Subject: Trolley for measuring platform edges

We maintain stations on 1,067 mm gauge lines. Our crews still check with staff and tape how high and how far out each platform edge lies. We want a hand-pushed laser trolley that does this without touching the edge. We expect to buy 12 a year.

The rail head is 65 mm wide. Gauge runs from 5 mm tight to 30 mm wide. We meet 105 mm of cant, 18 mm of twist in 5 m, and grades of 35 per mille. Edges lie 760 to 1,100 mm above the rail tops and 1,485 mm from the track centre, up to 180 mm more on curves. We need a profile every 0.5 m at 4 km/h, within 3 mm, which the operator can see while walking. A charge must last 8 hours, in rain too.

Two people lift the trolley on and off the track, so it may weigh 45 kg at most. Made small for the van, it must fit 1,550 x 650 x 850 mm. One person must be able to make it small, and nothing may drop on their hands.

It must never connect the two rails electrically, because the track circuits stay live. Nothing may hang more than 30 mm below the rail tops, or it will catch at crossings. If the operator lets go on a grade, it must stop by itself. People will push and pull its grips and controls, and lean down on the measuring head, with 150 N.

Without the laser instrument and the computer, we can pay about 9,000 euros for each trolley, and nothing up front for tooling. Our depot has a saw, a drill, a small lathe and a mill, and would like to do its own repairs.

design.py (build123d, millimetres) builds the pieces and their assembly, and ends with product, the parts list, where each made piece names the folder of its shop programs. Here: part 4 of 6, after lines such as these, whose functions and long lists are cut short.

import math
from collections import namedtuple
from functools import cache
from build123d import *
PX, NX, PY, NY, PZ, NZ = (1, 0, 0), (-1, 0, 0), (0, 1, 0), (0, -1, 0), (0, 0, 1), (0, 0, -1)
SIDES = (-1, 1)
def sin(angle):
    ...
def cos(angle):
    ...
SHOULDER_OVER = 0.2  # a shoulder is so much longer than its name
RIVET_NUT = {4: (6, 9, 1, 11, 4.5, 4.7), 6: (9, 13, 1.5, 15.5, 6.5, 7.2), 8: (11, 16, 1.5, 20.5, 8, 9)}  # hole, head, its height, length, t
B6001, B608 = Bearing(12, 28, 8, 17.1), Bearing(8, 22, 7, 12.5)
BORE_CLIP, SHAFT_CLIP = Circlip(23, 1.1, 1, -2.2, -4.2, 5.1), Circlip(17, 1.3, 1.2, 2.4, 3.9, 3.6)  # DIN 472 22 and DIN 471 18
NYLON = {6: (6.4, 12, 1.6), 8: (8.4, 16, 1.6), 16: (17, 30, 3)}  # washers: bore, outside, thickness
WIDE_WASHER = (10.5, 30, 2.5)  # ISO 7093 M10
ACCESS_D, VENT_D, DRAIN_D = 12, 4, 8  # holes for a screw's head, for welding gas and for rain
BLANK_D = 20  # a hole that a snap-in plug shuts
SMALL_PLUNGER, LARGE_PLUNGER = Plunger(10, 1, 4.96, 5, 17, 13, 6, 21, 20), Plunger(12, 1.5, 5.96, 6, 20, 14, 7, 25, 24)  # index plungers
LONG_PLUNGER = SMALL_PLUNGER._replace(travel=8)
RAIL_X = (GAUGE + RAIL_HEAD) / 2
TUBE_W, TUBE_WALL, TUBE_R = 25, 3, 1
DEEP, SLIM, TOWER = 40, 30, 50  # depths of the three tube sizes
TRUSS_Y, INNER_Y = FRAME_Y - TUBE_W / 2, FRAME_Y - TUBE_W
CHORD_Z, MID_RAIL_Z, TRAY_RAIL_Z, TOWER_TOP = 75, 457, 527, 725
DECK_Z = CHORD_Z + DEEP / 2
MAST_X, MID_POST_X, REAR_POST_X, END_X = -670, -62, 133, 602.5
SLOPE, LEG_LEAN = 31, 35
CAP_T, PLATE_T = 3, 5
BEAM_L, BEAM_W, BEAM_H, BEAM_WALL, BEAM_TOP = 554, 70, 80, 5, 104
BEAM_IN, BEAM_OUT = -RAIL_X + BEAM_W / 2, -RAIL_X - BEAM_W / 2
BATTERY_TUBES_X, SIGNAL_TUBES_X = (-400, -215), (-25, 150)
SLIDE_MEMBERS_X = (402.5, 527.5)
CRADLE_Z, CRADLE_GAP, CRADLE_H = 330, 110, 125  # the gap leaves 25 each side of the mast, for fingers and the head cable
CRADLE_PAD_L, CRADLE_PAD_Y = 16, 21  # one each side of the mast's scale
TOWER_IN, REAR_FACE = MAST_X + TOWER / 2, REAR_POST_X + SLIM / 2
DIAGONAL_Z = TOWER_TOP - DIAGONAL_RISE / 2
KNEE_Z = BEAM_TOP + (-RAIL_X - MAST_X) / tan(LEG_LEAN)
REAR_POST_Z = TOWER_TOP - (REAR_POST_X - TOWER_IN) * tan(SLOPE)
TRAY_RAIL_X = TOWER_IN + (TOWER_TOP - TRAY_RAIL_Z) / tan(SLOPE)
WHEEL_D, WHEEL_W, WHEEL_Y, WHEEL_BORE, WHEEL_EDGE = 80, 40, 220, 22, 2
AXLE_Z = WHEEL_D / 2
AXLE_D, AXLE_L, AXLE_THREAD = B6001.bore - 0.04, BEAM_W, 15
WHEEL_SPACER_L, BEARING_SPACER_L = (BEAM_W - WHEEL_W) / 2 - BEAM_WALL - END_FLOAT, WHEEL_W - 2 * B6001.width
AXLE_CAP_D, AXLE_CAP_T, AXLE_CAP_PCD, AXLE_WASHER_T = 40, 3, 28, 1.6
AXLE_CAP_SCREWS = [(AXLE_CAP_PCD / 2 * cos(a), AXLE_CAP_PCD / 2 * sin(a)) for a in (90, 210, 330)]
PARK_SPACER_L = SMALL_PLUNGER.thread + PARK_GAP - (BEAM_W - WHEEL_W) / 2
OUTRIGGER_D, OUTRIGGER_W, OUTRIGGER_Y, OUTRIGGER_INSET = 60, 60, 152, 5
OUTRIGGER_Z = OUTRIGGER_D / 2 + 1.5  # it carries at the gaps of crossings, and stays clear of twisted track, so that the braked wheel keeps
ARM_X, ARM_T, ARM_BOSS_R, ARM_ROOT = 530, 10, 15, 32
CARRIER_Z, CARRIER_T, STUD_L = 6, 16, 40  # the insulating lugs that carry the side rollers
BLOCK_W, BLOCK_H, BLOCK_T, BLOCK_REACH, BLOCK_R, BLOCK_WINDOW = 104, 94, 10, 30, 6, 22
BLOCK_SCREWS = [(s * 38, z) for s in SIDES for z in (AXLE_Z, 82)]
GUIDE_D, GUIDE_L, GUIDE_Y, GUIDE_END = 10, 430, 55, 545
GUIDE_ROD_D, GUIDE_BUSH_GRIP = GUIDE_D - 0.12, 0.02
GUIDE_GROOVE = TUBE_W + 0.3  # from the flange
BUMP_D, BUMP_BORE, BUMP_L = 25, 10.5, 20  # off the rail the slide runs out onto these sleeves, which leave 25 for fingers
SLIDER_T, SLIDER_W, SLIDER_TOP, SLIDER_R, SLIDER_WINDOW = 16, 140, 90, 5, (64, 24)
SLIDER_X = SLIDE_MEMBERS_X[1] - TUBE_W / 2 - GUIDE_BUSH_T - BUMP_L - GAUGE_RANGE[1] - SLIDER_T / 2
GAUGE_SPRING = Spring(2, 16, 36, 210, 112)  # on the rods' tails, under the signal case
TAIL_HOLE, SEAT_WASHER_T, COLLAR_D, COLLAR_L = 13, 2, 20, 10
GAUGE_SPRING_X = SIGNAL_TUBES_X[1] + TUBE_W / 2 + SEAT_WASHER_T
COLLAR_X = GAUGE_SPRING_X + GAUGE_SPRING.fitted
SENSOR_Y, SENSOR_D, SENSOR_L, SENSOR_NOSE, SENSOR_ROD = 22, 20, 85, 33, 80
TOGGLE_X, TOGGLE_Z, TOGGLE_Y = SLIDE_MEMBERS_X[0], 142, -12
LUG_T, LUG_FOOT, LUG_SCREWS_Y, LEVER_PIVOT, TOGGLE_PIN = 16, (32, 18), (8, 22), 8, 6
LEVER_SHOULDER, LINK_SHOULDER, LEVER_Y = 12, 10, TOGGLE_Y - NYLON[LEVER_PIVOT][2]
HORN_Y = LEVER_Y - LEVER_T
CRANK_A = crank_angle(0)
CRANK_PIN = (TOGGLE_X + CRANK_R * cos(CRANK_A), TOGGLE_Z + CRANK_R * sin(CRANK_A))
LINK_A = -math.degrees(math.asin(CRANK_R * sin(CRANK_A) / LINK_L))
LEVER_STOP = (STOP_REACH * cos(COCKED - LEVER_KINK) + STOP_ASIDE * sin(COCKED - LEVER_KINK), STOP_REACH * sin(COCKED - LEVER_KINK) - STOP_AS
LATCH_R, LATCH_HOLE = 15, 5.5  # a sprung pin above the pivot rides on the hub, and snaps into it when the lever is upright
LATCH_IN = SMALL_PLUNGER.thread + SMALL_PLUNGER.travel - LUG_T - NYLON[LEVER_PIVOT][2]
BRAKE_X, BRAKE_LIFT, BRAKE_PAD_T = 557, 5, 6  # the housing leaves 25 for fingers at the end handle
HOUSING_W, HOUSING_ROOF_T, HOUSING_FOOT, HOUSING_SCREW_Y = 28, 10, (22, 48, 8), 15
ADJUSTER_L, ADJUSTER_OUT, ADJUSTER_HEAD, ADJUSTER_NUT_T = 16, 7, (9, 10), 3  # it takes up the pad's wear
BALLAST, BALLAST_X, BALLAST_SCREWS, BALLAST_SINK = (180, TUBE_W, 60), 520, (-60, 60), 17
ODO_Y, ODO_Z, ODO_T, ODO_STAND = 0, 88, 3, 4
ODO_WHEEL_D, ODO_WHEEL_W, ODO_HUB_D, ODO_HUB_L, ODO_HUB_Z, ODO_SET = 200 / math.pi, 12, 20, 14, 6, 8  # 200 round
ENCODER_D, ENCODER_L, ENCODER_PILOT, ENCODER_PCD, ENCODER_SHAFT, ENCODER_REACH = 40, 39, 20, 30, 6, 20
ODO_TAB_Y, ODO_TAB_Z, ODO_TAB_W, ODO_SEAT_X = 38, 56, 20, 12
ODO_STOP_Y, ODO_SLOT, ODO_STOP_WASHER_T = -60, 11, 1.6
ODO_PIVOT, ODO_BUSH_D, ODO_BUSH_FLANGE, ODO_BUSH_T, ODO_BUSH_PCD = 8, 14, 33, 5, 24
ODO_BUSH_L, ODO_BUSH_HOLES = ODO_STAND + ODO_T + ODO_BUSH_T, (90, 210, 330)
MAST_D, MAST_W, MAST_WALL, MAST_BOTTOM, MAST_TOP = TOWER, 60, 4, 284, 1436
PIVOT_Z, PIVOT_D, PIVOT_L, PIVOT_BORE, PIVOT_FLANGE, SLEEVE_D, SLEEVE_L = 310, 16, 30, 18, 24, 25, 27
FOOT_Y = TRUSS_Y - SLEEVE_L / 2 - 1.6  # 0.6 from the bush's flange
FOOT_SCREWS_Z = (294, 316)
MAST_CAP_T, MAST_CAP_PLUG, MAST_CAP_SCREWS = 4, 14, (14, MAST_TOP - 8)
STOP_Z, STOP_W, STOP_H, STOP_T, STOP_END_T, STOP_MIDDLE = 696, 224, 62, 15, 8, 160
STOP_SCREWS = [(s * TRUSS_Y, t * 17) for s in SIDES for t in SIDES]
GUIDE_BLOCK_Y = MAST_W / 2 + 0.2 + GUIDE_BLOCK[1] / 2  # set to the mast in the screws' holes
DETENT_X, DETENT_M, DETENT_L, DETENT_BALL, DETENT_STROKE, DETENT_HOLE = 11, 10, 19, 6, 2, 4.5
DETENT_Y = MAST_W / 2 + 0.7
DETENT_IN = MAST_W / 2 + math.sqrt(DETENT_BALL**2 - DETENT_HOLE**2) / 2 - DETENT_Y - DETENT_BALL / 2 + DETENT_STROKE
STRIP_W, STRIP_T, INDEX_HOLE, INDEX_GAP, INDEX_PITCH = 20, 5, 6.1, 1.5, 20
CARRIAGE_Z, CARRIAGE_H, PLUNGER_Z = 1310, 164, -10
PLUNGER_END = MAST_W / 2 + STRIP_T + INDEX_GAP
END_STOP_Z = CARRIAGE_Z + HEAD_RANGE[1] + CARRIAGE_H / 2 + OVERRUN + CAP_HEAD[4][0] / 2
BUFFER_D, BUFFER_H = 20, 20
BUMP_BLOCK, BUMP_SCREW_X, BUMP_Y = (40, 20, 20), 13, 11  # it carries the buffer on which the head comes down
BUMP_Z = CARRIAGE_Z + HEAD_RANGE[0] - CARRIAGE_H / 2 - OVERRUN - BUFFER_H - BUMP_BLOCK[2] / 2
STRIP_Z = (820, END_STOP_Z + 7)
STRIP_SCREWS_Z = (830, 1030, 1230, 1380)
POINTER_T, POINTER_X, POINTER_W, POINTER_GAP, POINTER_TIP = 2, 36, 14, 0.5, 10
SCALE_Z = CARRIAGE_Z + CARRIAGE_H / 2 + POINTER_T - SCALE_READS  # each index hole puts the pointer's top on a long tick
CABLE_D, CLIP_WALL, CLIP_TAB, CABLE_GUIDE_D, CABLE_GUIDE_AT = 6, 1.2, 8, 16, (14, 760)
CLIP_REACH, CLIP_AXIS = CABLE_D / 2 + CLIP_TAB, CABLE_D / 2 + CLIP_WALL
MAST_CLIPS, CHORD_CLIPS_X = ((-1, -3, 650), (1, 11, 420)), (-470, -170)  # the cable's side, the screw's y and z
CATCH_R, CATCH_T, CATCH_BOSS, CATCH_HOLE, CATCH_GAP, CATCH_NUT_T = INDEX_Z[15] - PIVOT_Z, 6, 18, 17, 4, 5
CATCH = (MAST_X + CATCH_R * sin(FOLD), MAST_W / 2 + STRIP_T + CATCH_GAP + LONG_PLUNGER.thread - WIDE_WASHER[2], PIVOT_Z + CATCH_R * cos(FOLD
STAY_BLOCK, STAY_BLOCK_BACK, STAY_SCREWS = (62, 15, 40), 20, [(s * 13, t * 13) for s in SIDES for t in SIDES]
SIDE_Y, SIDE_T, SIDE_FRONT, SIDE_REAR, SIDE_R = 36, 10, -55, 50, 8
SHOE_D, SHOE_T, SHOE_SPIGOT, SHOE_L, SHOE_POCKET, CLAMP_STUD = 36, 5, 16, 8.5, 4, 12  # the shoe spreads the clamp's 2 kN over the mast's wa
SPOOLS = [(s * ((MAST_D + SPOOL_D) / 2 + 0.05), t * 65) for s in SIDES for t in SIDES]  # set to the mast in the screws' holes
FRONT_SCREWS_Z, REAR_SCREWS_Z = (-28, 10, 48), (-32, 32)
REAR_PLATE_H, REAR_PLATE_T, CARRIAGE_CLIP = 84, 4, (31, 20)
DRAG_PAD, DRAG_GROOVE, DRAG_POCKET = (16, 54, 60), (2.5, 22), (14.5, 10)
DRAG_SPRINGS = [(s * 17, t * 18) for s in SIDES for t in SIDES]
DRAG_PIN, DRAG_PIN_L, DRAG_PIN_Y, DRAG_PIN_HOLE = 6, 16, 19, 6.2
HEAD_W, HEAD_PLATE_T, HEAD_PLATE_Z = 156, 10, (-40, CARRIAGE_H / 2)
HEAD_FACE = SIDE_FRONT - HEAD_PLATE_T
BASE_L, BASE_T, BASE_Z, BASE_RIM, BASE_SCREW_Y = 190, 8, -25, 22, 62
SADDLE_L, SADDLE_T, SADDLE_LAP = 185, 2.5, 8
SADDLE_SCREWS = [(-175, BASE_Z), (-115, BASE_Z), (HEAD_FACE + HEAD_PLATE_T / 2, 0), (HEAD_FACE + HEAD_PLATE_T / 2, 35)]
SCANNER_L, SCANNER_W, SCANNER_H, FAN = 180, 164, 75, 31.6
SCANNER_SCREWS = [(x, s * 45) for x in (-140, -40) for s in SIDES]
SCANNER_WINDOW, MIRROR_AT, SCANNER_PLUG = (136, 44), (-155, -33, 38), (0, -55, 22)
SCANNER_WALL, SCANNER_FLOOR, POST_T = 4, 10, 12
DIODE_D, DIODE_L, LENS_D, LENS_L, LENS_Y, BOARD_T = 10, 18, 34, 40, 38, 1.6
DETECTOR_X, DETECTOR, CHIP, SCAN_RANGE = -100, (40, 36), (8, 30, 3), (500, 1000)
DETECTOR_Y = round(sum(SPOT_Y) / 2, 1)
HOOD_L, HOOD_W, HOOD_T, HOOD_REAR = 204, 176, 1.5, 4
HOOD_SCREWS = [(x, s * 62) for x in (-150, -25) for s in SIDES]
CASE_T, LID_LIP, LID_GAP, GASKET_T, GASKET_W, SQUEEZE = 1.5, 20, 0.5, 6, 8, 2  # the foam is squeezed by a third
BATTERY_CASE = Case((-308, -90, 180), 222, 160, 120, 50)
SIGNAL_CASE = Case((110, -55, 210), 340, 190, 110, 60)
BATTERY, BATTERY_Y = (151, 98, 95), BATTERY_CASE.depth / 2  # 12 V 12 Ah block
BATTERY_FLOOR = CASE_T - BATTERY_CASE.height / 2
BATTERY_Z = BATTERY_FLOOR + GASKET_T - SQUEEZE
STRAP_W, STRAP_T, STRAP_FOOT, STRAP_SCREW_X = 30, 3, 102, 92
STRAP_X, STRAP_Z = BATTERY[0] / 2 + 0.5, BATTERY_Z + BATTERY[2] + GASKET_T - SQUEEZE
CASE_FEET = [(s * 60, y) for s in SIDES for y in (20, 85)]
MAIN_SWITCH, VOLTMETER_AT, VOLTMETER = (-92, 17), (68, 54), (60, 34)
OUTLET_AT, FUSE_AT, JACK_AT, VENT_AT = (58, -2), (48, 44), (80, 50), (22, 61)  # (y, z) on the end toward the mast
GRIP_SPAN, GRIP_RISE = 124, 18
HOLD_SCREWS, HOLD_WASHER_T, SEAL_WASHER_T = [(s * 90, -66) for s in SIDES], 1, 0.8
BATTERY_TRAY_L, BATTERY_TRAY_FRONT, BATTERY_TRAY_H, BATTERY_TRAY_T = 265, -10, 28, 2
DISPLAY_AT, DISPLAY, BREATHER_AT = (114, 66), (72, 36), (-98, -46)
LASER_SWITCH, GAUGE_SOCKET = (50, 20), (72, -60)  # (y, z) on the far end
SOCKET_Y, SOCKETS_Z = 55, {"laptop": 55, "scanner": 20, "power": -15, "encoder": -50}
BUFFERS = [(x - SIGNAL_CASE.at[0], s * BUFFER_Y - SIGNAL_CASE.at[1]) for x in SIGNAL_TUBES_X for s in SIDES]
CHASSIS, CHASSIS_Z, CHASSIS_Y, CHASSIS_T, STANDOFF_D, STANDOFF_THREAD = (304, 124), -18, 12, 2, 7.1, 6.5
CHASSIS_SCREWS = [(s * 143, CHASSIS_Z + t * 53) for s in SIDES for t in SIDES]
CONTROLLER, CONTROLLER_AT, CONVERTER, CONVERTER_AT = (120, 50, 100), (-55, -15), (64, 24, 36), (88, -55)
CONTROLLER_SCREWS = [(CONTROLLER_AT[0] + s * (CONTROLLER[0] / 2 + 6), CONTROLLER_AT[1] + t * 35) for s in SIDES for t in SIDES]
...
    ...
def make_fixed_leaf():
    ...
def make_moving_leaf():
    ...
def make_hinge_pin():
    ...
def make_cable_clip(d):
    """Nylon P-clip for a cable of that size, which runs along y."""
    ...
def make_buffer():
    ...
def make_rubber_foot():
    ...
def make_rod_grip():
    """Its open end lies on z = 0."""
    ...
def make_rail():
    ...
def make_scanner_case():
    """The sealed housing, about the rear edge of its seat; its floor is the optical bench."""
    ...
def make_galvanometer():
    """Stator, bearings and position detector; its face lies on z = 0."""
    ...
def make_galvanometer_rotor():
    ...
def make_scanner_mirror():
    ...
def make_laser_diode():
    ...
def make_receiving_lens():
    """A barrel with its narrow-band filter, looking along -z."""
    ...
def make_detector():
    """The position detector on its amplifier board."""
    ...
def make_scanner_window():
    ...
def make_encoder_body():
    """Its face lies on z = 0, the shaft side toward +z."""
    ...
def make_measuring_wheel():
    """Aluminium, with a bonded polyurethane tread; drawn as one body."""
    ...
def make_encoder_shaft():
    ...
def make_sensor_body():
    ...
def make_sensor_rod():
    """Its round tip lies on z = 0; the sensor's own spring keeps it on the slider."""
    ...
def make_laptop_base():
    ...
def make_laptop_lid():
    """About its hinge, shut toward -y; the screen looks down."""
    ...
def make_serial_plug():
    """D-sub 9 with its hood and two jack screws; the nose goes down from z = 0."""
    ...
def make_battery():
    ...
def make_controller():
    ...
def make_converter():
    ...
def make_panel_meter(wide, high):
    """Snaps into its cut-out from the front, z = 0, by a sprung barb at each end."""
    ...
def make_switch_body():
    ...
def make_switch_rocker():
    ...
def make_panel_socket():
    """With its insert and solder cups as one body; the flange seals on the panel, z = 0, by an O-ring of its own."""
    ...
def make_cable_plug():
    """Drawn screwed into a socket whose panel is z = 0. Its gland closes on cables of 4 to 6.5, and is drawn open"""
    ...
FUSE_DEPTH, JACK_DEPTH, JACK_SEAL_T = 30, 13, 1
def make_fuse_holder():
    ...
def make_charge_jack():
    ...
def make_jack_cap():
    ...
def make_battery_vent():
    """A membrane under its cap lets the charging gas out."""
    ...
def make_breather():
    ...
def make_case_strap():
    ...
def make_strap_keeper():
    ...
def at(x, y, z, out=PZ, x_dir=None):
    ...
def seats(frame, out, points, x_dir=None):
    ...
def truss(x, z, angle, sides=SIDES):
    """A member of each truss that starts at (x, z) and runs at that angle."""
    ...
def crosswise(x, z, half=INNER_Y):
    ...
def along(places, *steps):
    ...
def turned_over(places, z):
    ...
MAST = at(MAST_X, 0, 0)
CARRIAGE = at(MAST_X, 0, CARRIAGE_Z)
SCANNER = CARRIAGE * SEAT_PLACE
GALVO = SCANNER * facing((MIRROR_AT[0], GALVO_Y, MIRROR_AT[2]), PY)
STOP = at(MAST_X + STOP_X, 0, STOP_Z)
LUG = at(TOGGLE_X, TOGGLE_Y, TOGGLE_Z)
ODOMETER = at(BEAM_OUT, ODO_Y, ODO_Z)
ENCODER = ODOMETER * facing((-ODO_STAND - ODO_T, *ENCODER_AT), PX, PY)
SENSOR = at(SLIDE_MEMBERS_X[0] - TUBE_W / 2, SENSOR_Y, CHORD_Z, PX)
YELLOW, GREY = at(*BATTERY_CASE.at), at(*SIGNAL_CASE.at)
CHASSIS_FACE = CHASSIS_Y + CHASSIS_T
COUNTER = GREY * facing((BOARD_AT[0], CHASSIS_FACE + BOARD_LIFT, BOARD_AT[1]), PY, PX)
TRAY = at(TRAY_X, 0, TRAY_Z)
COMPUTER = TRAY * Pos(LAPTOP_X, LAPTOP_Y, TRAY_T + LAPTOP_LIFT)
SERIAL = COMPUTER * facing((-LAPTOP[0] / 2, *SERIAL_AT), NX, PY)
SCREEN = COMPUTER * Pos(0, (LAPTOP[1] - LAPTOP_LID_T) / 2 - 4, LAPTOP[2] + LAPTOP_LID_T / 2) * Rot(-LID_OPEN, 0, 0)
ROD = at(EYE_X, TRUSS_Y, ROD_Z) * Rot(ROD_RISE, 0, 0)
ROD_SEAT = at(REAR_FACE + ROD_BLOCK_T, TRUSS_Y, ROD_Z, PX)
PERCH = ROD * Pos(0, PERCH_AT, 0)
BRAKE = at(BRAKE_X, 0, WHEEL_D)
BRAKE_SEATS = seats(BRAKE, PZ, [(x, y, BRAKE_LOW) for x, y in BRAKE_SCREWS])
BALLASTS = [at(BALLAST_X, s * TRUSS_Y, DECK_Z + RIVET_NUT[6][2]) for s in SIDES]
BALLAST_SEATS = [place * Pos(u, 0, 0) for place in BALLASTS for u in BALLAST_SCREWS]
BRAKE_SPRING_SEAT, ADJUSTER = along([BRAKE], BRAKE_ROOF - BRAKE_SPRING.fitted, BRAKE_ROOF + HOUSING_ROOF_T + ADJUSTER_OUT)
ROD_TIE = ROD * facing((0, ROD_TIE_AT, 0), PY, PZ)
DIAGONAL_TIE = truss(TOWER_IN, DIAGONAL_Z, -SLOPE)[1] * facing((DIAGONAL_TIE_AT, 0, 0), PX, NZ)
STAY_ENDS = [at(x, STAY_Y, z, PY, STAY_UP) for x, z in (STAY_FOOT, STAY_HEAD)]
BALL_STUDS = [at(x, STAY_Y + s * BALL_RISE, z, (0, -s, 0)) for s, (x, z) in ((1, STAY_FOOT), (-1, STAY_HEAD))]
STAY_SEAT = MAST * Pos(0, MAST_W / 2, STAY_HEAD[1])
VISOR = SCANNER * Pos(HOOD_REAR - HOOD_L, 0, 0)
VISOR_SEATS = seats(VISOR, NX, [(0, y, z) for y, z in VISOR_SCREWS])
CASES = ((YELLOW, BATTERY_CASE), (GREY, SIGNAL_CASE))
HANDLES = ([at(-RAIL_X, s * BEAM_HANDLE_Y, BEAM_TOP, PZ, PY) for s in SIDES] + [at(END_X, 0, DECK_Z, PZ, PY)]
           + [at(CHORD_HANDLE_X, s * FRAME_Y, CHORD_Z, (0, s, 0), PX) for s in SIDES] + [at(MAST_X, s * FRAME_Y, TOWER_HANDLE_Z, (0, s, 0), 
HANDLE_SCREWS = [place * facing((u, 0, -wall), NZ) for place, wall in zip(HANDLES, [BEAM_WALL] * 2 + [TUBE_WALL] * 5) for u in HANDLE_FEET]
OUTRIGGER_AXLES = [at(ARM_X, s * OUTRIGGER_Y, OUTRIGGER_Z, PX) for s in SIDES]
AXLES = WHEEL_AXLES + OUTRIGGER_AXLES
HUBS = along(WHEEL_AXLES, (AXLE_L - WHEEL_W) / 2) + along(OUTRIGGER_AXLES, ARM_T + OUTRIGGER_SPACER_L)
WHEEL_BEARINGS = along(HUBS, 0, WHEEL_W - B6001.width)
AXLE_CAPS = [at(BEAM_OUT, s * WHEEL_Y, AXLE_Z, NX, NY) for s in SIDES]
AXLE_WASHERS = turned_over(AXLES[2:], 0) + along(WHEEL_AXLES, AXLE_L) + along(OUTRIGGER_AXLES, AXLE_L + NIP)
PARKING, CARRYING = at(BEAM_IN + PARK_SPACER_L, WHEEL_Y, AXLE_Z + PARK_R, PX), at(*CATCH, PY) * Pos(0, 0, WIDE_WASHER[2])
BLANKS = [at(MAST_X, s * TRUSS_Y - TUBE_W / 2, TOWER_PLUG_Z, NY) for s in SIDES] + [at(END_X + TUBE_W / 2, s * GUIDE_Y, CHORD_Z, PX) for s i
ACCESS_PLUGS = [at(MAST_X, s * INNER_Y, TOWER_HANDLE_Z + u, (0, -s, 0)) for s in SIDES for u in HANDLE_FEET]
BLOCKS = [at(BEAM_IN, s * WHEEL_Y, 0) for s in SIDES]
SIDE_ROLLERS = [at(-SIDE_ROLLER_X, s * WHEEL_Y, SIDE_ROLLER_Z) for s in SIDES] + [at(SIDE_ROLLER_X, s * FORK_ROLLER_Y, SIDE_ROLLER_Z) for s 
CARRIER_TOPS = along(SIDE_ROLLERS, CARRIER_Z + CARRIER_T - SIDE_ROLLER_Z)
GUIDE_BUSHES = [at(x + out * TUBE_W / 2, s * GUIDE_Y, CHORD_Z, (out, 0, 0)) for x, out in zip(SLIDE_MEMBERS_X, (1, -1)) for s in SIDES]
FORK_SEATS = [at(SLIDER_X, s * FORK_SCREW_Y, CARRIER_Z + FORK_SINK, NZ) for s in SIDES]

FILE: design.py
SPRING_SEATS = [at(GAUGE_SPRING_X, s * GUIDE_Y, CHORD_Z, PX, NZ) for s in SIDES]
LEVER = LUG * facing((0, 0, 0), NY)
LATCH = LUG * facing((0, LUG_T, LATCH_R), PY)
TOGGLE_PINS = [at(x, HORN_Y, z, NY) for x, z in (CRANK_PIN, (SLIDER_X, TOGGLE_Z))]
SPOOL_PLACES = seats(CARRIAGE, PY, [(x, 0, z) for x, z in SPOOLS])
PLUNGER = CARRIAGE * facing((0, PLUNGER_END + LARGE_PLUNGER.thread, PLUNGER_Z), PY)
DRAG = CARRIAGE * Pos(MAST_D / 2, 0, 0)
DRAG_SEATS = seats(DRAG, PX, [(DRAG_PAD[0] - DRAG_POCKET[1], y, z) for y, z in DRAG_SPRINGS])
BUMP = MAST * Pos(0, MAST_W / 2, BUMP_Z)
DETENTS = [STOP * facing((DETENT_X, s * DETENT_Y, 0), (0, -s, 0)) for s in SIDES]
SHOE = CARRIAGE * facing((0, -MAST_W / 2, PLUNGER_Z), NY)
HEAD_CLAMP = SHOE * Pos(0, 0, SHOE_L + CLAMP_STUD)
MAST_KNOB = STOP * facing((-STOP_T, 0, 0), NX)
HINGES = seats(TRAY, NY, [(s * HINGE_X, TRAY_NEAR, HINGE_Z) for s in SIDES], PZ)
CABLE_GUIDE = MAST * facing((CABLE_GUIDE_AT[0] + CABLE_GUIDE_D / 2 + CLIP_TAB, -MAST_W / 2, CABLE_GUIDE_AT[1]), NY, NX)
CLIPS = ([CARRIAGE * facing((CARRIAGE_CLIP[0] + CLIP_REACH, -SIDE_Y - SIDE_T, CARRIAGE_CLIP[1]), NY, NX)]
         + [MAST * facing((MAST_D / 2, y + s * CLIP_REACH, z), PX, (0, -s, 0)) for s, y, z in MAST_CLIPS]
         + [at(x, TRUSS_Y - CLIP_REACH, CHORD_Z + s * (DEEP / 2 + RIVET_NUT[4][2]), (0, 0, s), PY) for s in (1, -1) for x in CHORD_CLIPS_X])
CLIP_SEATS = [place * Pos(CLIP_REACH, 0, 0) for place in CLIPS]
SOCKETS = {name: GREY * facing((-SIGNAL_CASE.length / 2, SOCKET_Y, z), NX) for name, z in SOCKETS_Z.items()}
SOCKETS["gauge"] = GREY * facing((SIGNAL_CASE.length / 2, *GAUGE_SOCKET), PX)
SOCKETS["battery"] = YELLOW * facing((-BATTERY_CASE.length / 2, *OUTLET_AT), NX)
POWER_SOCKETS, SIGNAL_SOCKETS = ([SOCKETS[name] for name in names] for names in (("battery", "power"), ("laptop", "scanner", "encoder", "gauge")))
SCANNER_SOCKET = SCANNER * facing(SCANNER_PLUG, PX)
SWITCHES = [YELLOW * facing((MAIN_SWITCH[0], 0, MAIN_SWITCH[1]), NY, PX), GREY * facing((SIGNAL_CASE.length / 2, *LASER_SWITCH), PX, PY)]
FUSE, JACK_SEAT, VENT = seats(YELLOW, NX, [(-BATTERY_CASE.length / 2, *spot) for spot in (FUSE_AT, JACK_AT, VENT_AT)])

JACK = JACK_SEAT * Pos(0, 0, JACK_SEAL_T)
BREATHER = GREY * facing((BREATHER_AT[0], 0, BREATHER_AT[1]), NY)
KEEPERS = seats(YELLOW, PZ, [(s * GRIP_SPAN / 2, BATTERY_Y, BATTERY_CASE.height / 2) for s in SIDES], PX)
STRAP_FEET = seats(YELLOW, PZ, [(s * STRAP_SCREW_X, BATTERY_Y, BATTERY_FLOOR) for s in SIDES])
BUFFER_TOPS = seats(GREY, NZ, [(x, y, -SIGNAL_CASE.height / 2) for x, y in BUFFERS])
UNIT_SEATS, BOARD_SEATS, CHASSIS_SEATS = (seats(GREY, PY, [(x, CHASSIS_FACE, z) for x, z in spots])
                                          for spots in (CONTROLLER_SCREWS + CONVERTER_SCREWS, BOARD_SCREWS, CHASSIS_SCREWS))
LID_SEATS = [place for frame, case in CASES for s in SIDES for place in seats(frame, (s, 0, 0), lid_screws(case, s, 0))]
HOLD_SEATS = seats(YELLOW, PY, [(x, BATTERY_CASE.depth, z) for x, z in HOLD_SCREWS])
BLOCK_SEATS = [place for frame in BLOCKS for place in seats(frame, PX, [(0, y, z) for y, z in BLOCK_SCREWS])]
STOP_SEATS = seats(STOP, NX, [(RIVET_NUT[6][2], y, z) for y, z in STOP_SCREWS])
FIXED_LEAF_SEATS, MOVING_LEAF_SEATS = ([place * Pos(side * HINGE_HOLES, s * HINGE_HOLES, 0) for place in HINGES for s in SIDES] for side in SIDES)
CLAMP_SEATS = seats(TRAY, PZ, clamp_screws(0))


def times(places, piece):
    return [place * piece for place in places]


if __name__ == "__main__":
    assembly = Compound(children=[
        *times([Location((s * RAIL_X, 0, 0)) for s in SIDES], make_rail()),  # Rail
        # Welded frame
        at(-RAIL_X, 0, BEAM_TOP, NZ, PY) * make_wheel_beam(),  # Wheel beam-1
        *times([at(-RAIL_X, s * BEAM_L / 2, BEAM_TOP - BEAM_H / 2, (0, s, 0), PX) for s in SIDES], make_beam_cap()),  # Beam cap
        *times([at(BEAM_IN, s * TRUSS_Y, CHORD_Z, (0, s, 0), PX) for s in SIDES], make_chord()),  # Chord
        crosswise(END_X, CHORD_Z, TRUSS_Y) * make_end_member(),  # End member-1
        *times([crosswise(x, DECK_Z - SLIM / 2) for x in BATTERY_TUBES_X + SIGNAL_TUBES_X[:1]] + [crosswise(REAR_POST_X, CRADLE_Z)], make_cross_tube()),  # Cross tube
        crosswise(SIGNAL_TUBES_X[1], DECK_Z - SLIM / 2) * make_spring_tube(),  # Spring tube-1
        crosswise(SLIDE_MEMBERS_X[0], CHORD_Z) * make_sensor_member(),  # Sensor member-1
        crosswise(SLIDE_MEMBERS_X[1], CHORD_Z) * make_slide_member(),  # Slide member-1
        truss(-RAIL_X, BEAM_TOP, 90 + LEG_LEAN)[0] * make_leg(),  # Leg-1
        truss(-RAIL_X, BEAM_TOP, 90 + LEG_LEAN)[1] * make_stay_leg(),  # Stay leg-1
        BALL_STUDS[0] * make_stay_boss(),  # Stay boss-1
        truss(MAST_X, KNEE_Z, 90)[0] * make_near_upright(),  # Near upright-1
        truss(MAST_X, KNEE_Z, 90)[1] * make_far_upright(),  # Far upright-1
        *times([at(MAST_X, s * TRUSS_Y, TOWER_TOP) for s in SIDES], make_upright_cap()),  # Upright cap
        *times([at(MAST_X, s * TRUSS_Y - SLEEVE_L / 2, PIVOT_Z, PY) for s in SIDES], make_pivot_sleeve()),  # Pivot sleeve
        *times(truss(TOWER_IN, DIAGONAL_Z, -SLOPE), make_diagonal()),  # Diagonal
        *times(truss(TOWER_IN, MID_RAIL_Z, 0), make_mid_rail()),  # Mid rail
        *times(truss(MID_POST_X, DECK_Z, 90), make_mid_post()),  # Mid post
        *times(truss(REAR_POST_X, REAR_POST_Z, 90), make_rear_post()),  # Rear post
        truss(TRAY_RAIL_X, TRAY_RAIL_Z, 0)[0] * make_hinge_rail(),  # Hinge rail-1
        truss(TRAY_RAIL_X, TRAY_RAIL_Z, 0)[1] * make_tray_rail(),  # Tray rail-1
        at(REAR_FACE, -TRUSS_Y, TRAY_RAIL_Z, PX, PZ) * make_rail_cap(),  # Rail cap-1
        at(REAR_FACE, TRUSS_Y, ROD_Z) * make_rod_block(),  # Rod block-1
        *times([at(REAR_POST_X + TUBE_W / 4 + s * PLATE_T / 2, s * INNER_Y, CRADLE_Z + SLIM / 2, (-s, 0, 0), (0, -s, 0)) for s in SIDES], make_cradle_cheek()),  # Cradle cheek
        *times([at(x, 0, AXLE_Z, PX, PY) for x in (RAIL_X - AXLE_L / 2, RAIL_X + AXLE_L / 2 - BEAM_WALL)], make_hanger()),  # Hanger
        *times([at(ARM_X + (1 + s) * ARM_T / 2, s * OUTRIGGER_Y, OUTRIGGER_Z, (-s, 0, 0), (0, -s, 0)) for s in SIDES], make_outrigger_arm()),  # Outrigger arm
        at(*CATCH, NY, PX) * make_catch_lug(),  # Catch lug-1
        at(*BATTERY_CASE.at[:2], DECK_Z) * make_battery_tray(),  # Battery tray-1
        *times([at(REAR_POST_X, s * CRADLE_PAD_Y, CRADLE_Z + SLIM / 2) for s in SIDES], make_cradle_pad()),  # Cradle pad
        *times(along([CARRYING], -WIDE_WASHER[2], -CATCH_T - 2 * WIDE_WASHER[2]), make_washer(*WIDE_WASHER)),  # Catch washer
        CARRYING * Pos(0, 0, -CATCH_T - 2 * WIDE_WASHER[2] - CATCH_NUT_T) * make_nut(LONG_PLUNGER.m, 16, CATCH_NUT_T),  # Catch nut-1
        CARRYING * make_plunger_body(LONG_PLUNGER),  # Carrying plunger-1
        CARRYING * Pos(0, 0, LONG_PLUNGER.travel) * make_plunger_pin(LONG_PLUNGER),  # Carrying pin-1
        *times(BLANKS, make_hole_plug(BLANK_D, 24, 6)),  # Hole plug
        *times(ACCESS_PLUGS, make_hole_plug(ACCESS_D, 15.5, 4)),  # Access plug
        *times(HANDLES, make_handle()),  # Handle
        *times(HANDLE_SCREWS, make_cap_screw(6, 16)),  # Handle screw
        # Running gear
        *times(HUBS[:3], make_wheel()),  # Wheel
        *times(along(HUBS[3:], WHEEL_W + OUTRIGGER_INSET - OUTRIGGER_W), make_outrigger_roller()),  # Outrigger roller
        *times(WHEEL_BEARINGS, make_outer_ring(B6001)),  # Wheel bearing outer
        *times(WHEEL_BEARINGS, make_inner_ring(B6001)),  # Wheel bearing inner
        *times(along(HUBS, B6001.width), make_bearing_spacer()),  # Bearing spacer
        *times(along(HUBS[:3], -WHEEL_SPACER_L, WHEEL_W), make_wheel_spacer()),  # Wheel spacer
        *times(along(OUTRIGGER_AXLES, ARM_T), make_outrigger_spacer()),  # Outrigger spacer
        *times(AXLES, make_axle()),  # Axle
        *times(AXLE_CAPS, make_axle_cap()),  # Axle cap
        *times([place * Pos(u, v, AXLE_CAP_T) for place in AXLE_CAPS for u, v in AXLE_CAP_SCREWS], make_button_screw(4, 8)),  # Cap screw
        *times(AXLE_WASHERS, make_washer(6.4, 18, AXLE_WASHER_T)),  # Axle washer
        *times(along(AXLE_CAPS, AXLE_CAP_T) + along(AXLE_WASHERS, AXLE_WASHER_T), make_button_screw(6, 12)),  # Axle screw
        PARKING * Pos(0, 0, -PARK_SPACER_L) * make_parking_spacer(),  # Parking spacer-1
        PARKING * make_plunger_body(SMALL_PLUNGER),  # Parking plunger-1
        PARKING * Pos(0, 0, SMALL_PLUNGER.travel) * make_plunger_pin(SMALL_PLUNGER),  # Parking pin-1
        *times(BLOCKS, make_roller_block()),  # Roller block
        *times(turned_over(BLOCK_SEATS, -BEAM_WALL), make_clinch_nut(5)),  # Block nut
        *times(along(BLOCK_SEATS, BLOCK_T), make_button_screw(5, 20)),  # Block screw
        *times(SIDE_ROLLERS, make_side_roller()),  # Side roller
        *times(along(SIDE_ROLLERS, -B608.width / 2), make_outer_ring(B608)),  # Roller bearing outer
        *times(along(SIDE_ROLLERS, -B608.width / 2), make_inner_ring(B608)),  # Roller bearing inner
        *times(along(SIDE_ROLLERS, -B608.width / 2 - BORE_CLIP.thick), make_circlip(BORE_CLIP)),  # Roller circlip
        *times(along(SIDE_ROLLERS, B608.width / 2), make_roller_spacer()),  # Roller spacer
        *times(turned_over(SIDE_ROLLERS, STUD_L + SHOULDER_OVER - B608.width / 2), make_shoulder_screw(B608.bore, STUD_L)),  # Roller stud
        *times(CARRIER_TOPS, make_washer(6.4, 12, 1.6)),  # Stud washer
        *times(along(CARRIER_TOPS, 1.6), make_lock_nut(6)),  # Stud nut
        # Gauge slide
        *times(GUIDE_BUSHES, make_guide_bush()),  # Guide bush
        *times(along(GUIDE_BUSHES, -GUIDE_GROOVE - SHAFT_CLIP.thick), make_circlip(SHAFT_CLIP)),  # Bush circlip
        *times([at(GUIDE_END, s * GUIDE_Y, CHORD_Z, NX) for s in SIDES], make_guide_rod()),  # Guide rod
        *times(along(SPRING_SEATS, -SEAT_WASHER_T), make_washer(10.5, 20, SEAT_WASHER_T)),  # Seat washer
        *times(SPRING_SEATS, make_gauge_spring()),  # Gauge spring
        *times(along(SPRING_SEATS, GAUGE_SPRING.fitted), make_collar()),  # Spring collar
        *times([at(COLLAR_X + COLLAR_L / 2, s * GUIDE_Y, CHORD_Z - GUIDE_ROD_D / 2 - 8, NZ) for s in SIDES], make_set_screw(5, 8)),  # Collar set screw
        at(SLIDER_X, 0, 0) * make_slider(),  # Slider-1
        *times([at(SLIDER_X + SLIDER_T / 2, s * GUIDE_Y, CHORD_Z, PX) for s in SIDES], make_washer(BUMP_BORE, BUMP_D, BUMP_L)),  # Bump sleeve
        *times([at(SLIDER_X, s * GUIDE_Y, CHORD_Z + GUIDE_ROD_D / 2 + 10) for s in SIDES], make_set_screw(5, 10)),  # Rod set screw
        at(SLIDER_X, 0, CARRIER_Z) * make_roller_fork(),  # Roller fork-1
        *times(FORK_SEATS, make_washer(6.4, 12, 1.6)),  # Fork washer
        *times(along(FORK_SEATS, 1.6), make_cap_screw(6, 25)),  # Fork screw
        SENSOR * make_sensor_body(),  # Gauge sensor-1
        at(SLIDER_X - SLIDER_T / 2, SENSOR_Y, CHORD_Z, NX) * make_sensor_rod(),  # Gauge sensor rod-1
        SENSOR * Pos(0, 0, TUBE_W) * make_nut(12, 18, 6),  # Sensor nut-1
        LUG * make_lever_lug(),  # Lever lug-1
        *times(seats(LUG, NZ, [(0, y, DECK_Z - TUBE_WALL - TOGGLE_Z) for y in LUG_SCREWS_Y]), make_cap_screw(6, 12)),  # Lug screw
        LEVER * make_washer(*NYLON[LEVER_PIVOT]),  # Lever washer-1
        at(TOGGLE_X, LEVER_Y, TOGGLE_Z, NY, (cos(CRANK_A), 0, sin(CRANK_A))) * make_release_lever(),  # Release lever-1
        LEVER * make_shoulder_screw(LEVER_PIVOT, LEVER_SHOULDER),  # Lever pivot-1
        *times(TOGGLE_PINS, make_washer(*NYLON[TOGGLE_PIN])),  # Link washer
        at(CRANK_PIN[0], HORN_Y - NYLON[TOGGLE_PIN][2], CRANK_PIN[1], NY, (cos(LINK_A), 0, sin(LINK_A))) * make_toggle_link(),  # Toggle link-1
        *times(TOGGLE_PINS, make_shoulder_screw(TOGGLE_PIN, LINK_SHOULDER)),  # Toggle pin
        LUG * facing((LEVER_STOP[0], 0, LEVER_STOP[1]), NY) * make_cap_screw(6, 12),  # Lever stop-1
        LATCH * make_plunger_body(SMALL_PLUNGER),  # Latch plunger-1
        LATCH * Pos(0, 0, LATCH_IN) * make_plunger_pin(SMALL_PLUNGER),  # Latch pin-1
        # Brake
        BRAKE * make_brake_housing(),  # Brake housing-1
        *times(along(BRAKE_SEATS, -RIVET_NUT[6][2]), make_rivet_nut(6)),  # Brake nut
        *times(along(BRAKE_SEATS, HOUSING_FOOT[2]), make_cap_screw(6, 25)),  # Brake screw
        BRAKE * make_brake_pad(),  # Brake pad-1
        BRAKE * Pos(0, 0, BRAKE_PAD_T) * make_brake_piston(),  # Brake piston-1
        BRAKE_SPRING_SEAT * make_brake_spring(),  # Brake spring-1
        ADJUSTER * make_cable_adjuster(),  # Cable adjuster-1
        ADJUSTER * Pos(0, 0, -ADJUSTER_OUT) * make_nut(6, 10, ADJUSTER_NUT_T),  # Adjuster nut-1
        DIAGONAL_TIE * make_cable_tie(TUBE_W, DEEP, TUBE_R),  # Frame tie-1
        # Ballast
        *times(along(BALLAST_SEATS, -RIVET_NUT[6][2]), make_rivet_nut(6)),  # Ballast nut
        *times(BALLASTS, make_ballast()),  # Ballast
        *times(along(BALLAST_SEATS, BALLAST[2] - BALLAST_SINK), make_cap_screw(6, 60)),  # Ballast screw
        # Odometer
        ODOMETER * make_odometer_arm(),  # Odometer arm-1
        ODOMETER * facing((-ODO_STAND - ODO_T, 0, 0), NX, NY) * make_odometer_bush(),  # Odometer bush-1
        *times(seats(ODOMETER, PX, bush_screws(-ODO_STAND)), make_button_screw(4, 8)),  # Bush screw
        ODOMETER * facing((0, 0, 0), NX) * make_shoulder_screw(ODO_PIVOT, ODO_BUSH_L),  # Odometer pivot-1
        *times(seats(ODOMETER, PX, [(BEAM_WALL, y, 0) for y in (0, ODO_STOP_Y)]), make_nut(6, 10, 5.2)),  # Odometer nut
        ODOMETER * facing((0, ODO_STOP_Y, 0), NX) * make_washer(6.4, 12, ODO_STOP_WASHER_T),  # Odometer washer-1
        ODOMETER * facing((-ODO_STOP_WASHER_T, ODO_STOP_Y, 0), NX) * make_cap_screw(6, 16),  # Odometer stop-1
        ODOMETER * Pos(ODO_SEAT_X, ODO_TAB_Y, BEAM_TOP - ODO_Z) * make_odometer_spring(),  # Odometer spring-1
        *times([ODOMETER * facing((ODO_SEAT_X, ODO_TAB_Y, z), out) for z, out in ((BEAM_TOP - ODO_Z, PZ), (ODO_TAB_Z, NZ))], make_cap_screw(5, 12)),  # Spring pilot
        ODOMETER * Pos(ODO_SEAT_X, ODO_TAB_Y, ODO_TAB_Z + ODO_T) * make_lock_nut(5),  # Pilot nut-1
        ENCODER * make_encoder_body(),  # Encoder-1
        ENCODER * make_encoder_shaft(),  # Encoder shaft-1
        *times(seats(ODOMETER, PX, encoder_screws(-ODO_STAND)), make_button_screw(3, 8)),  # Encoder screw
        ENCODER * Pos(0, 0, ODO_HUB_Z) * Rot(0, 0, -90) * make_measuring_wheel(),  # Measuring wheel-1
        ENCODER * facing((0, 0.5 - ENCODER_SHAFT / 2 - 8, ODO_HUB_Z + ODO_SET), NY) * make_set_screw(4, 8),  # Wheel set screw-1
        # Mast
        MAST * Pos(0, 0, MAST_BOTTOM) * make_mast(),  # Mast-1
        MAST * Pos(0, 0, MAST_BOTTOM) * make_mast_foot(),  # Mast foot-1
        *times([MAST * facing((s * MAST_D / 2, 0, z), (s, 0, 0)) for s in SIDES for z in FOOT_SCREWS_Z], make_button_screw(6, 12)),  # Foot screw
        *times([MAST * facing((0, s * TRUSS_Y + t * SLEEVE_L / 2, PIVOT_Z), (0, t, 0)) for s in SIDES for t in SIDES], make_pivot_bush()),  # Pivot bush
        *times([MAST * facing((0, s * FOOT_Y, PIVOT_Z), (0, s, 0)) for s in SIDES], make_shoulder_screw(PIVOT_D, PIVOT_L)),  # Mast pivot
        MAST * Pos(0, 0, MAST_TOP) * make_mast_cap(),  # Mast cap-1
        *times([MAST * facing((t * MAST_CAP_SCREWS[0], s * MAST_W / 2, MAST_CAP_SCREWS[1]), (0, s, 0)) for s in SIDES for t in SIDES], make_sunk_screw(4, 10)),  # Mast cap screw
        MAST * facing((0, MAST_W / 2, STRIP_Z[0]), PY, NX) * make_index_strip(),  # Index strip-1
        *times(seats(MAST, PY, [(0, MAST_W / 2 + STRIP_T, z) for z in STRIP_SCREWS_Z]), make_sunk_screw(4, 10)),  # Strip screw
        MAST * facing((0, MAST_W / 2 + STRIP_T, END_STOP_Z), PY) * make_cap_screw(4, 10),  # End stop-1
        BUMP * make_buffer_block(),  # Buffer block-1
        *times(seats(BUMP, PY, [(s * BUMP_SCREW_X, BUMP_BLOCK[1], 0) for s in SIDES]), make_cap_screw(5, 25)),  # Buffer block screw
        BUMP * Pos(0, BUMP_Y, BUMP_BLOCK[2] / 2) * make_buffer(),  # Head buffer-1
        MAST * facing((MAST_D / 2, 0, SCALE_Z), PX, PY) * make_height_scale(),  # Height scale-1
        STOP * facing((RIVET_NUT[8][2], 0, 0), NX) * make_rivet_nut(8),  # Mast nut-1
        STOP * make_stop_plate(),  # Stop plate-1
        *times(STOP_SEATS, make_rivet_nut(6)),  # Stop nut
        *times(along(STOP_SEATS, RIVET_NUT[6][2] + STOP_END_T), make_cap_screw(6, 25)),  # Stop screw
        *times([STOP * facing((0, s * GUIDE_BLOCK_Y, 0), (0, 0, s), PX) for s in SIDES], make_guide_block()),  # Guide block
        *times(seats(STOP, NX, guide_screws(-STOP_T)), make_button_screw(5, 30)),  # Guide screw
        *times(DETENTS, make_detent_body()),  # Ball plunger
        *times(along(DETENTS, DETENT_STROKE - DETENT_BALL / 2 - DETENT_IN), make_detent_ball()),  # Plunger ball
        MAST_KNOB * make_star_knob(40, 26, 14, 13, 8),  # Mast knob-1
        MAST_KNOB * make_captive_stud(13),  # Mast knob stud-1
        STAY_SEAT * make_stay_block(),  # Stay block-1
        *times(seats(STAY_SEAT, PY, [(x, STAY_BLOCK[1], z) for x, z in STAY_SCREWS]), make_sunk_screw(5, 20)),  # Stay screw
        *times(BALL_STUDS, make_ball_stud()),  # Ball stud
        STAY_ENDS[0] * make_stay_rod(),  # Gas spring rod-1
        STAY_ENDS[1] * make_stay_tube(),  # Gas spring tube-1
        # Carriage and head
        CARRIAGE * Pos(0, -SIDE_Y - SIDE_T / 2, 0) * make_clamp_plate(),  # Clamp plate-1
        CARRIAGE * Pos(0, SIDE_Y + SIDE_T / 2, 0) * make_plunger_plate(),  # Plunger plate-1
        *times(SPOOL_PLACES, make_carriage_roller()),  # Carriage roller
        *times(along(SPOOL_PLACES, -SIDE_Y), make_roller_pin()),  # Roller pin
        *times(turned_over(SPOOL_PLACES, -SIDE_Y - SIDE_T) + along(SPOOL_PLACES, SIDE_Y + SIDE_T), make_button_screw(5, 16)),  # Pin screw
        CARRIAGE * Pos(SIDE_REAR, 0, 0) * make_rear_plate(),  # Rear plate-1
        *times(seats(CARRIAGE, PX, side_screws(SIDE_REAR + REAR_PLATE_T, REAR_SCREWS_Z)), make_button_screw(4, 10)),  # Rear screw
        DRAG * make_drag_pad(),  # Drag pad-1
        *times(DRAG_SEATS, make_drag_spring()),  # Drag spring
        *times(seats(DRAG, PX, [(DRAG_PAD[0], s * DRAG_PIN_Y, 0) for s in SIDES]), make_shoulder_screw(DRAG_PIN, DRAG_PIN_L)),  # Drag pin
        CARRIAGE * Pos(0, 0, CARRIAGE_H / 2) * make_height_pointer(),  # Height pointer-1
        *times(seats(CARRIAGE, PZ, side_screws(POINTER_X, [CARRIAGE_H / 2 + POINTER_T])), make_button_screw(4, 8)),  # Pointer screw
        PLUNGER * make_plunger_body(LARGE_PLUNGER),  # Index plunger-1
        PLUNGER * make_plunger_pin(LARGE_PLUNGER),  # Index pin-1

        CARRIAGE * facing((0, SIDE_Y + SIDE_T, PLUNGER_Z), PY) * make_plunger_spacer(),  # Plunger spacer-1
        SHOE * make_clamp_shoe(),  # Clamp shoe-1
        HEAD_CLAMP * make_star_knob(32, 21, 12, 10, 6),  # Clamp knob-1
        HEAD_CLAMP * make_knob_stud(6, CLAMP_STUD, 10),  # Clamp knob stud-1
        CARRIAGE * Pos(HEAD_FACE, 0, 0) * make_head_plate(),  # Head plate-1
        *times(seats(CARRIAGE, NX, side_screws(HEAD_FACE + 4.5, FRONT_SCREWS_Z)), make_cap_screw(4, 16)),  # Head screw
        CARRIAGE * Pos(HEAD_FACE, 0, BASE_Z) * make_head_base(),  # Head base-1
        *times(seats(CARRIAGE, PX, [(SIDE_FRONT, s * BASE_SCREW_Y, BASE_Z) for s in SIDES]), make_cap_screw(4, 20)),  # Base screw
        CARRIAGE * make_saddle(),  # Saddle-1
        *times([CARRIAGE * facing((x, s * (HEAD_W / 2 + SADDLE_T), z), (0, s, 0)) for s in SIDES for x, z in SADDLE_SCREWS], make_button_screw(4, 10)),  # Saddle screw
        SCANNER * make_scanner_case(),  # Scanner-1
        GALVO * make_galvanometer(),  # Galvanometer-1
        GALVO * make_galvanometer_rotor(),  # Galvanometer rotor-1
        SCANNER * Pos(*MIRROR_AT[:2], SCANNER_H - SCANNER_WALL - DIODE_L) * make_laser_diode(),  # Laser diode-1
        SCANNER * facing((MIRROR_AT[0] - LENS_L / 2, LENS_Y, MIRROR_AT[2]), PX) * make_receiving_lens(),  # Receiving lens-1
        SCANNER * facing((DETECTOR_X, DETECTOR_Y, MIRROR_AT[2]), NX, PY) * make_detector(),  # Detector-1
        SCANNER * Location(MIRROR_AT, (0, -45, 0)) * make_scanner_mirror(),  # Scanner mirror-1
        SCANNER * Pos(-SCANNER_L, 0, MIRROR_AT[2]) * make_scanner_window(),  # Scanner window-1
        *times(seats(SCANNER, NZ, [(x, y, -SADDLE_T) for x, y in SCANNER_SCREWS]), make_cap_screw(5, 12)),  # Scanner screw
        SCANNER * make_rain_hood(),  # Rain hood-1
        *times(seats(SCANNER, PZ, [(x, y, SCANNER_H + HOOD_T) for x, y in HOOD_SCREWS]), make_button_screw(4, 8)),  # Hood screw
        VISOR * make_visor(),  # Visor-1
        *times(turned_over(VISOR_SEATS, -HOOD_T), make_clinch_nut(4)),  # Visor nut
        along(VISOR_SEATS, HOOD_T)[0] * make_button_screw(4, 8),  # Visor screw-1
        along(VISOR_SEATS, HOOD_T)[1] * make_thumb_screw(4, 8, 6, 3.5),  # Visor knob-1
        # Battery case
        YELLOW * make_battery_case(),  # Battery case-1
        YELLOW * make_battery_lid(),  # Battery lid-1
        YELLOW * facing((0, BATTERY_CASE.depth - CASE_T, 0), NY, PX) * make_battery_gasket(),  # Battery gasket-1
        YELLOW * Pos(0, BATTERY_Y, BATTERY_Z) * make_battery(),  # Battery-1
        *times([YELLOW * Pos(0, BATTERY_Y, z) for z in (BATTERY_FLOOR, STRAP_Z - GASKET_T)], make_foam_pad()),  # Battery pad
        *times([YELLOW * facing((0, BATTERY_Y + s * (BATTERY_Y - CASE_T), BATTERY_Z + BATTERY[2] / 2), (0, -s, 0), PX) for s in SIDES], make_rubber_pad()),  # Battery cushion
        YELLOW * Pos(0, BATTERY_Y, 0) * make_battery_strap(),  # Battery strap-1
        *times(along(STRAP_FEET, STRAP_T), make_clinch_nut(4)),  # Strap nut
        *times(turned_over(STRAP_FEET, -CASE_T), make_washer(4.3, 9, SEAL_WASHER_T)),  # Sealing washer
        *times(turned_over(STRAP_FEET, -CASE_T - SEAL_WASHER_T), make_button_screw(4, 8)),  # Strap screw
        *times([YELLOW * Pos(x, y, -BATTERY_CASE.height / 2) for x, y in CASE_FEET], make_rubber_foot()),  # Case foot
        YELLOW * Pos(0, BATTERY_Y, BATTERY_CASE.height / 2) * make_case_strap(),  # Case grip-1
        *times(KEEPERS, make_strap_keeper()),  # Grip keeper
        *times(turned_over(KEEPERS, -CASE_T), make_blind_nut(5)),  # Grip nut
        *times(along(KEEPERS, 6), make_button_screw(5, 12)),  # Grip screw
        YELLOW * facing((VOLTMETER_AT[0], 0, VOLTMETER_AT[1]), NY, PX) * make_panel_meter(*VOLTMETER),  # Voltmeter-1
        FUSE * make_fuse_holder(),  # Fuse holder-1
        turned_over([FUSE], -CASE_T)[0] * make_nut(12, 18, 6),  # Fuse nut-1
        JACK_SEAT * make_washer(8, 12, JACK_SEAL_T),  # Jack seal-1
        JACK * make_charge_jack(),  # Charge jack-1
        turned_over([JACK_SEAT], -CASE_T)[0] * make_nut(8, 13, 4),  # Jack nut-1
        JACK * make_jack_cap(),  # Jack cap-1
        VENT * make_battery_vent(),  # Battery vent-1
        turned_over([VENT], -CASE_T)[0] * make_nut(12, 18, 6),  # Vent nut-1
        *times(turned_over(HOLD_SEATS, -CASE_T), make_blind_nut(5)),  # Hold nut
        *times(along(HOLD_SEATS, BATTERY_TRAY_T), make_washer(5.3, 10, HOLD_WASHER_T)),  # Hold washer
        *times(along(HOLD_SEATS, BATTERY_TRAY_T + HOLD_WASHER_T), make_thumb_screw(5, 10, 7.5, 4)),  # Hold screw
        # Signal case
        GREY * make_signal_case(),  # Signal case-1
        GREY * make_signal_lid(),  # Signal lid-1
        GREY * facing((0, SIGNAL_CASE.depth - CASE_T, 0), NY, PX) * make_signal_gasket(),  # Signal gasket-1
        *times(turned_over(LID_SEATS, -CASE_T), make_blind_nut(4)),  # Lid nut
        *times(along(LID_SEATS, CASE_T + LID_GAP), make_button_screw(4, 8)),  # Lid screw
        *times(along(CHASSIS_SEATS, -CHASSIS_FACE), make_standoff()),  # Standoff
        GREY * Pos(0, CHASSIS_Y, 0) * make_chassis(),  # Chassis-1
        *times(CHASSIS_SEATS, make_button_screw(4, 8)),  # Chassis screw
        GREY * facing((CONTROLLER_AT[0], CHASSIS_FACE, CONTROLLER_AT[1]), PY, PX) * make_controller(),  # Scanner controller-1
        GREY * facing((CONVERTER_AT[0], CHASSIS_FACE, CONVERTER_AT[1]), PY, PX) * make_converter(),  # Converter-1
        *times(turned_over(UNIT_SEATS, -CHASSIS_T), make_clinch_nut(4)),  # Unit nut
        *times(along(UNIT_SEATS, 2), make_button_screw(4, 8)),  # Unit screw
        COUNTER * make_counter_board(),  # Counter board-1
        *times(turned_over(BOARD_SEATS, -CHASSIS_T), make_clinch_nut(3)),  # Board nut
        *times(BOARD_SEATS, make_washer(3.2, 6, BOARD_LIFT)),  # Board spacer
        *times(along(BOARD_SEATS, BOARD_LIFT + BOARD_T), make_button_screw(3, 12)),  # Board screw
        GREY * facing((DISPLAY_AT[0], 0, DISPLAY_AT[1]), NY, PX) * make_panel_meter(*DISPLAY),  # Distance display-1
        BREATHER * make_breather(),  # Breather-1
        *times(SWITCHES, make_switch_body()),  # Switch
        *times(SWITCHES, make_switch_rocker()),  # Switch rocker
        *times(POWER_SOCKETS, make_panel_socket()),  # Power socket
        SOCKETS["laptop"] * make_panel_socket(),  # Laptop socket-1
        SOCKETS["scanner"] * make_panel_socket(),  # Scanner socket-1
        SOCKETS["encoder"] * make_panel_socket(),  # Encoder socket-1
        SOCKETS["gauge"] * make_panel_socket(),  # Gauge socket-1
        *times(turned_over(POWER_SOCKETS + SIGNAL_SOCKETS + [BREATHER], -CASE_T), make_nut(16, 19, 3)),  # Panel nut
        *times(POWER_SOCKETS, make_cable_plug()),  # Power plug
        SOCKETS["laptop"] * make_cable_plug(),  # Laptop plug-1
        *times([SOCKETS["scanner"], SCANNER_SOCKET], make_cable_plug()),  # Scanner plug
        SOCKETS["encoder"] * make_cable_plug(),  # Encoder plug-1
        SOCKETS["gauge"] * make_cable_plug(),  # Gauge plug-1
        *times(BUFFER_TOPS, make_buffer()),  # Buffer
        *times(turned_over(BUFFER_TOPS, -CASE_T), make_clinch_nut(6)),  # Buffer nut
        *times(along(BUFFER_TOPS, BUFFER_H + TUBE_WALL), make_cap_screw(6, 8)),  # Buffer screw
        *times(CLIPS, make_cable_clip(CABLE_D)),  # Cable clip
        CABLE_GUIDE * make_cable_clip(CABLE_GUIDE_D),  # Cable guide-1
        *times(along(CLIP_SEATS[:3] + [CABLE_GUIDE * Pos(CABLE_GUIDE_D / 2 + CLIP_TAB, 0, 0)], 2 * CLIP_WALL), make_button_screw(4, 8)),  # Clip screw
        *times(along(CLIP_SEATS[3:], -RIVET_NUT[4][2]), make_rivet_nut(4)),  # Chord nut
        *times(along(CLIP_SEATS[3:], 2 * CLIP_WALL), make_button_screw(4, 16)),  # Chord screw
        # Laptop
        TRAY * make_laptop_tray(),  # Laptop tray-1
        *times(HINGES, make_fixed_leaf()),  # Fixed leaf
        *times(HINGES, make_moving_leaf()),  # Moving leaf
        *times(HINGES, make_hinge_pin()),  # Hinge pin
        *times(along(FIXED_LEAF_SEATS, -RIVET_NUT[6][2]), make_rivet_nut(6)),  # Rail nut
        *times(along(FIXED_LEAF_SEATS, HINGE_T), make_sunk_screw(6, 25)),  # Rail screw
        *times(turned_over(MOVING_LEAF_SEATS, -TRAY_T), make_clinch_nut(6)),  # Tray nut
        *times(along(MOVING_LEAF_SEATS, HINGE_T), make_sunk_screw(6, 16)),  # Tray screw
        *times([TRAY * Pos(s * TRAY_FOOT_X, TRUSS_Y, 0) for s in SIDES], make_rubber_foot()),  # Tray foot
        *times([COMPUTER * facing((s * LAPTOP_PAD_X, 0, -LAPTOP_LIFT), PZ, PY) for s in SIDES], make_foam_pad()),  # Laptop pad
        COMPUTER * make_laptop_base(),  # Laptop-1
        SCREEN * make_laptop_lid(),  # Laptop screen-1
        SERIAL * make_serial_plug(),  # Serial plug-1
        *times([COMPUTER * facing((s * LAPTOP[0] / 2, 0, -LAPTOP_LIFT), PZ, (s, 0, 0)) for s in SIDES], make_laptop_clamp()),  # Laptop clamp
        *times(turned_over(CLAMP_SEATS, 0), make_clinch_nut(4)),  # Clamp nut
        *times(along(CLAMP_SEATS, TRAY_T + CASE_T), make_button_screw(4, 8)),  # Clamp screw
        # Push rod
        ROD * make_rod_eye(),  # Rod eye-1
        ROD * facing((0, EYE_L - EYE_SOCKET, 0), PY, PX) * make_push_rod(),  # Push rod-1
        ROD * facing((EYE_PIN_L / 2, EYE_L - EYE_SOCKET / 2, 0), PX) * make_spring_pin(),  # Cross pin-1
        ROD * facing((0, ROD_L - ROD_GRIP_L, 0), PY) * make_rod_grip(),  # Rod grip-1
        PERCH * facing((0, -PERCH_SLEEVE_L / 2, 0), PY) * make_perch_sleeve(),  # Perch sleeve-1
        PERCH * make_brake_perch(),  # Brake perch-1
        PERCH * make_brake_lever(),  # Brake lever-1
        PERCH * Pos(PERCH_SCREW_X, 0, PERCH_T / 2) * make_cap_screw(5, 16),  # Perch screw-1
        ROD_TIE * make_cable_tie(ROD_D, ROD_D, ROD_D / 2),  # Rod tie-1
        ROD_SEAT * make_rod_pivot(),  # Rod pivot-1
        *times(along([ROD_SEAT], ROD_COLLAR_T, ROD_COLLAR_T + NYLON[EYE_BORE][2] + EYE_W), make_washer(*NYLON[EYE_BORE])),  # Friction washer
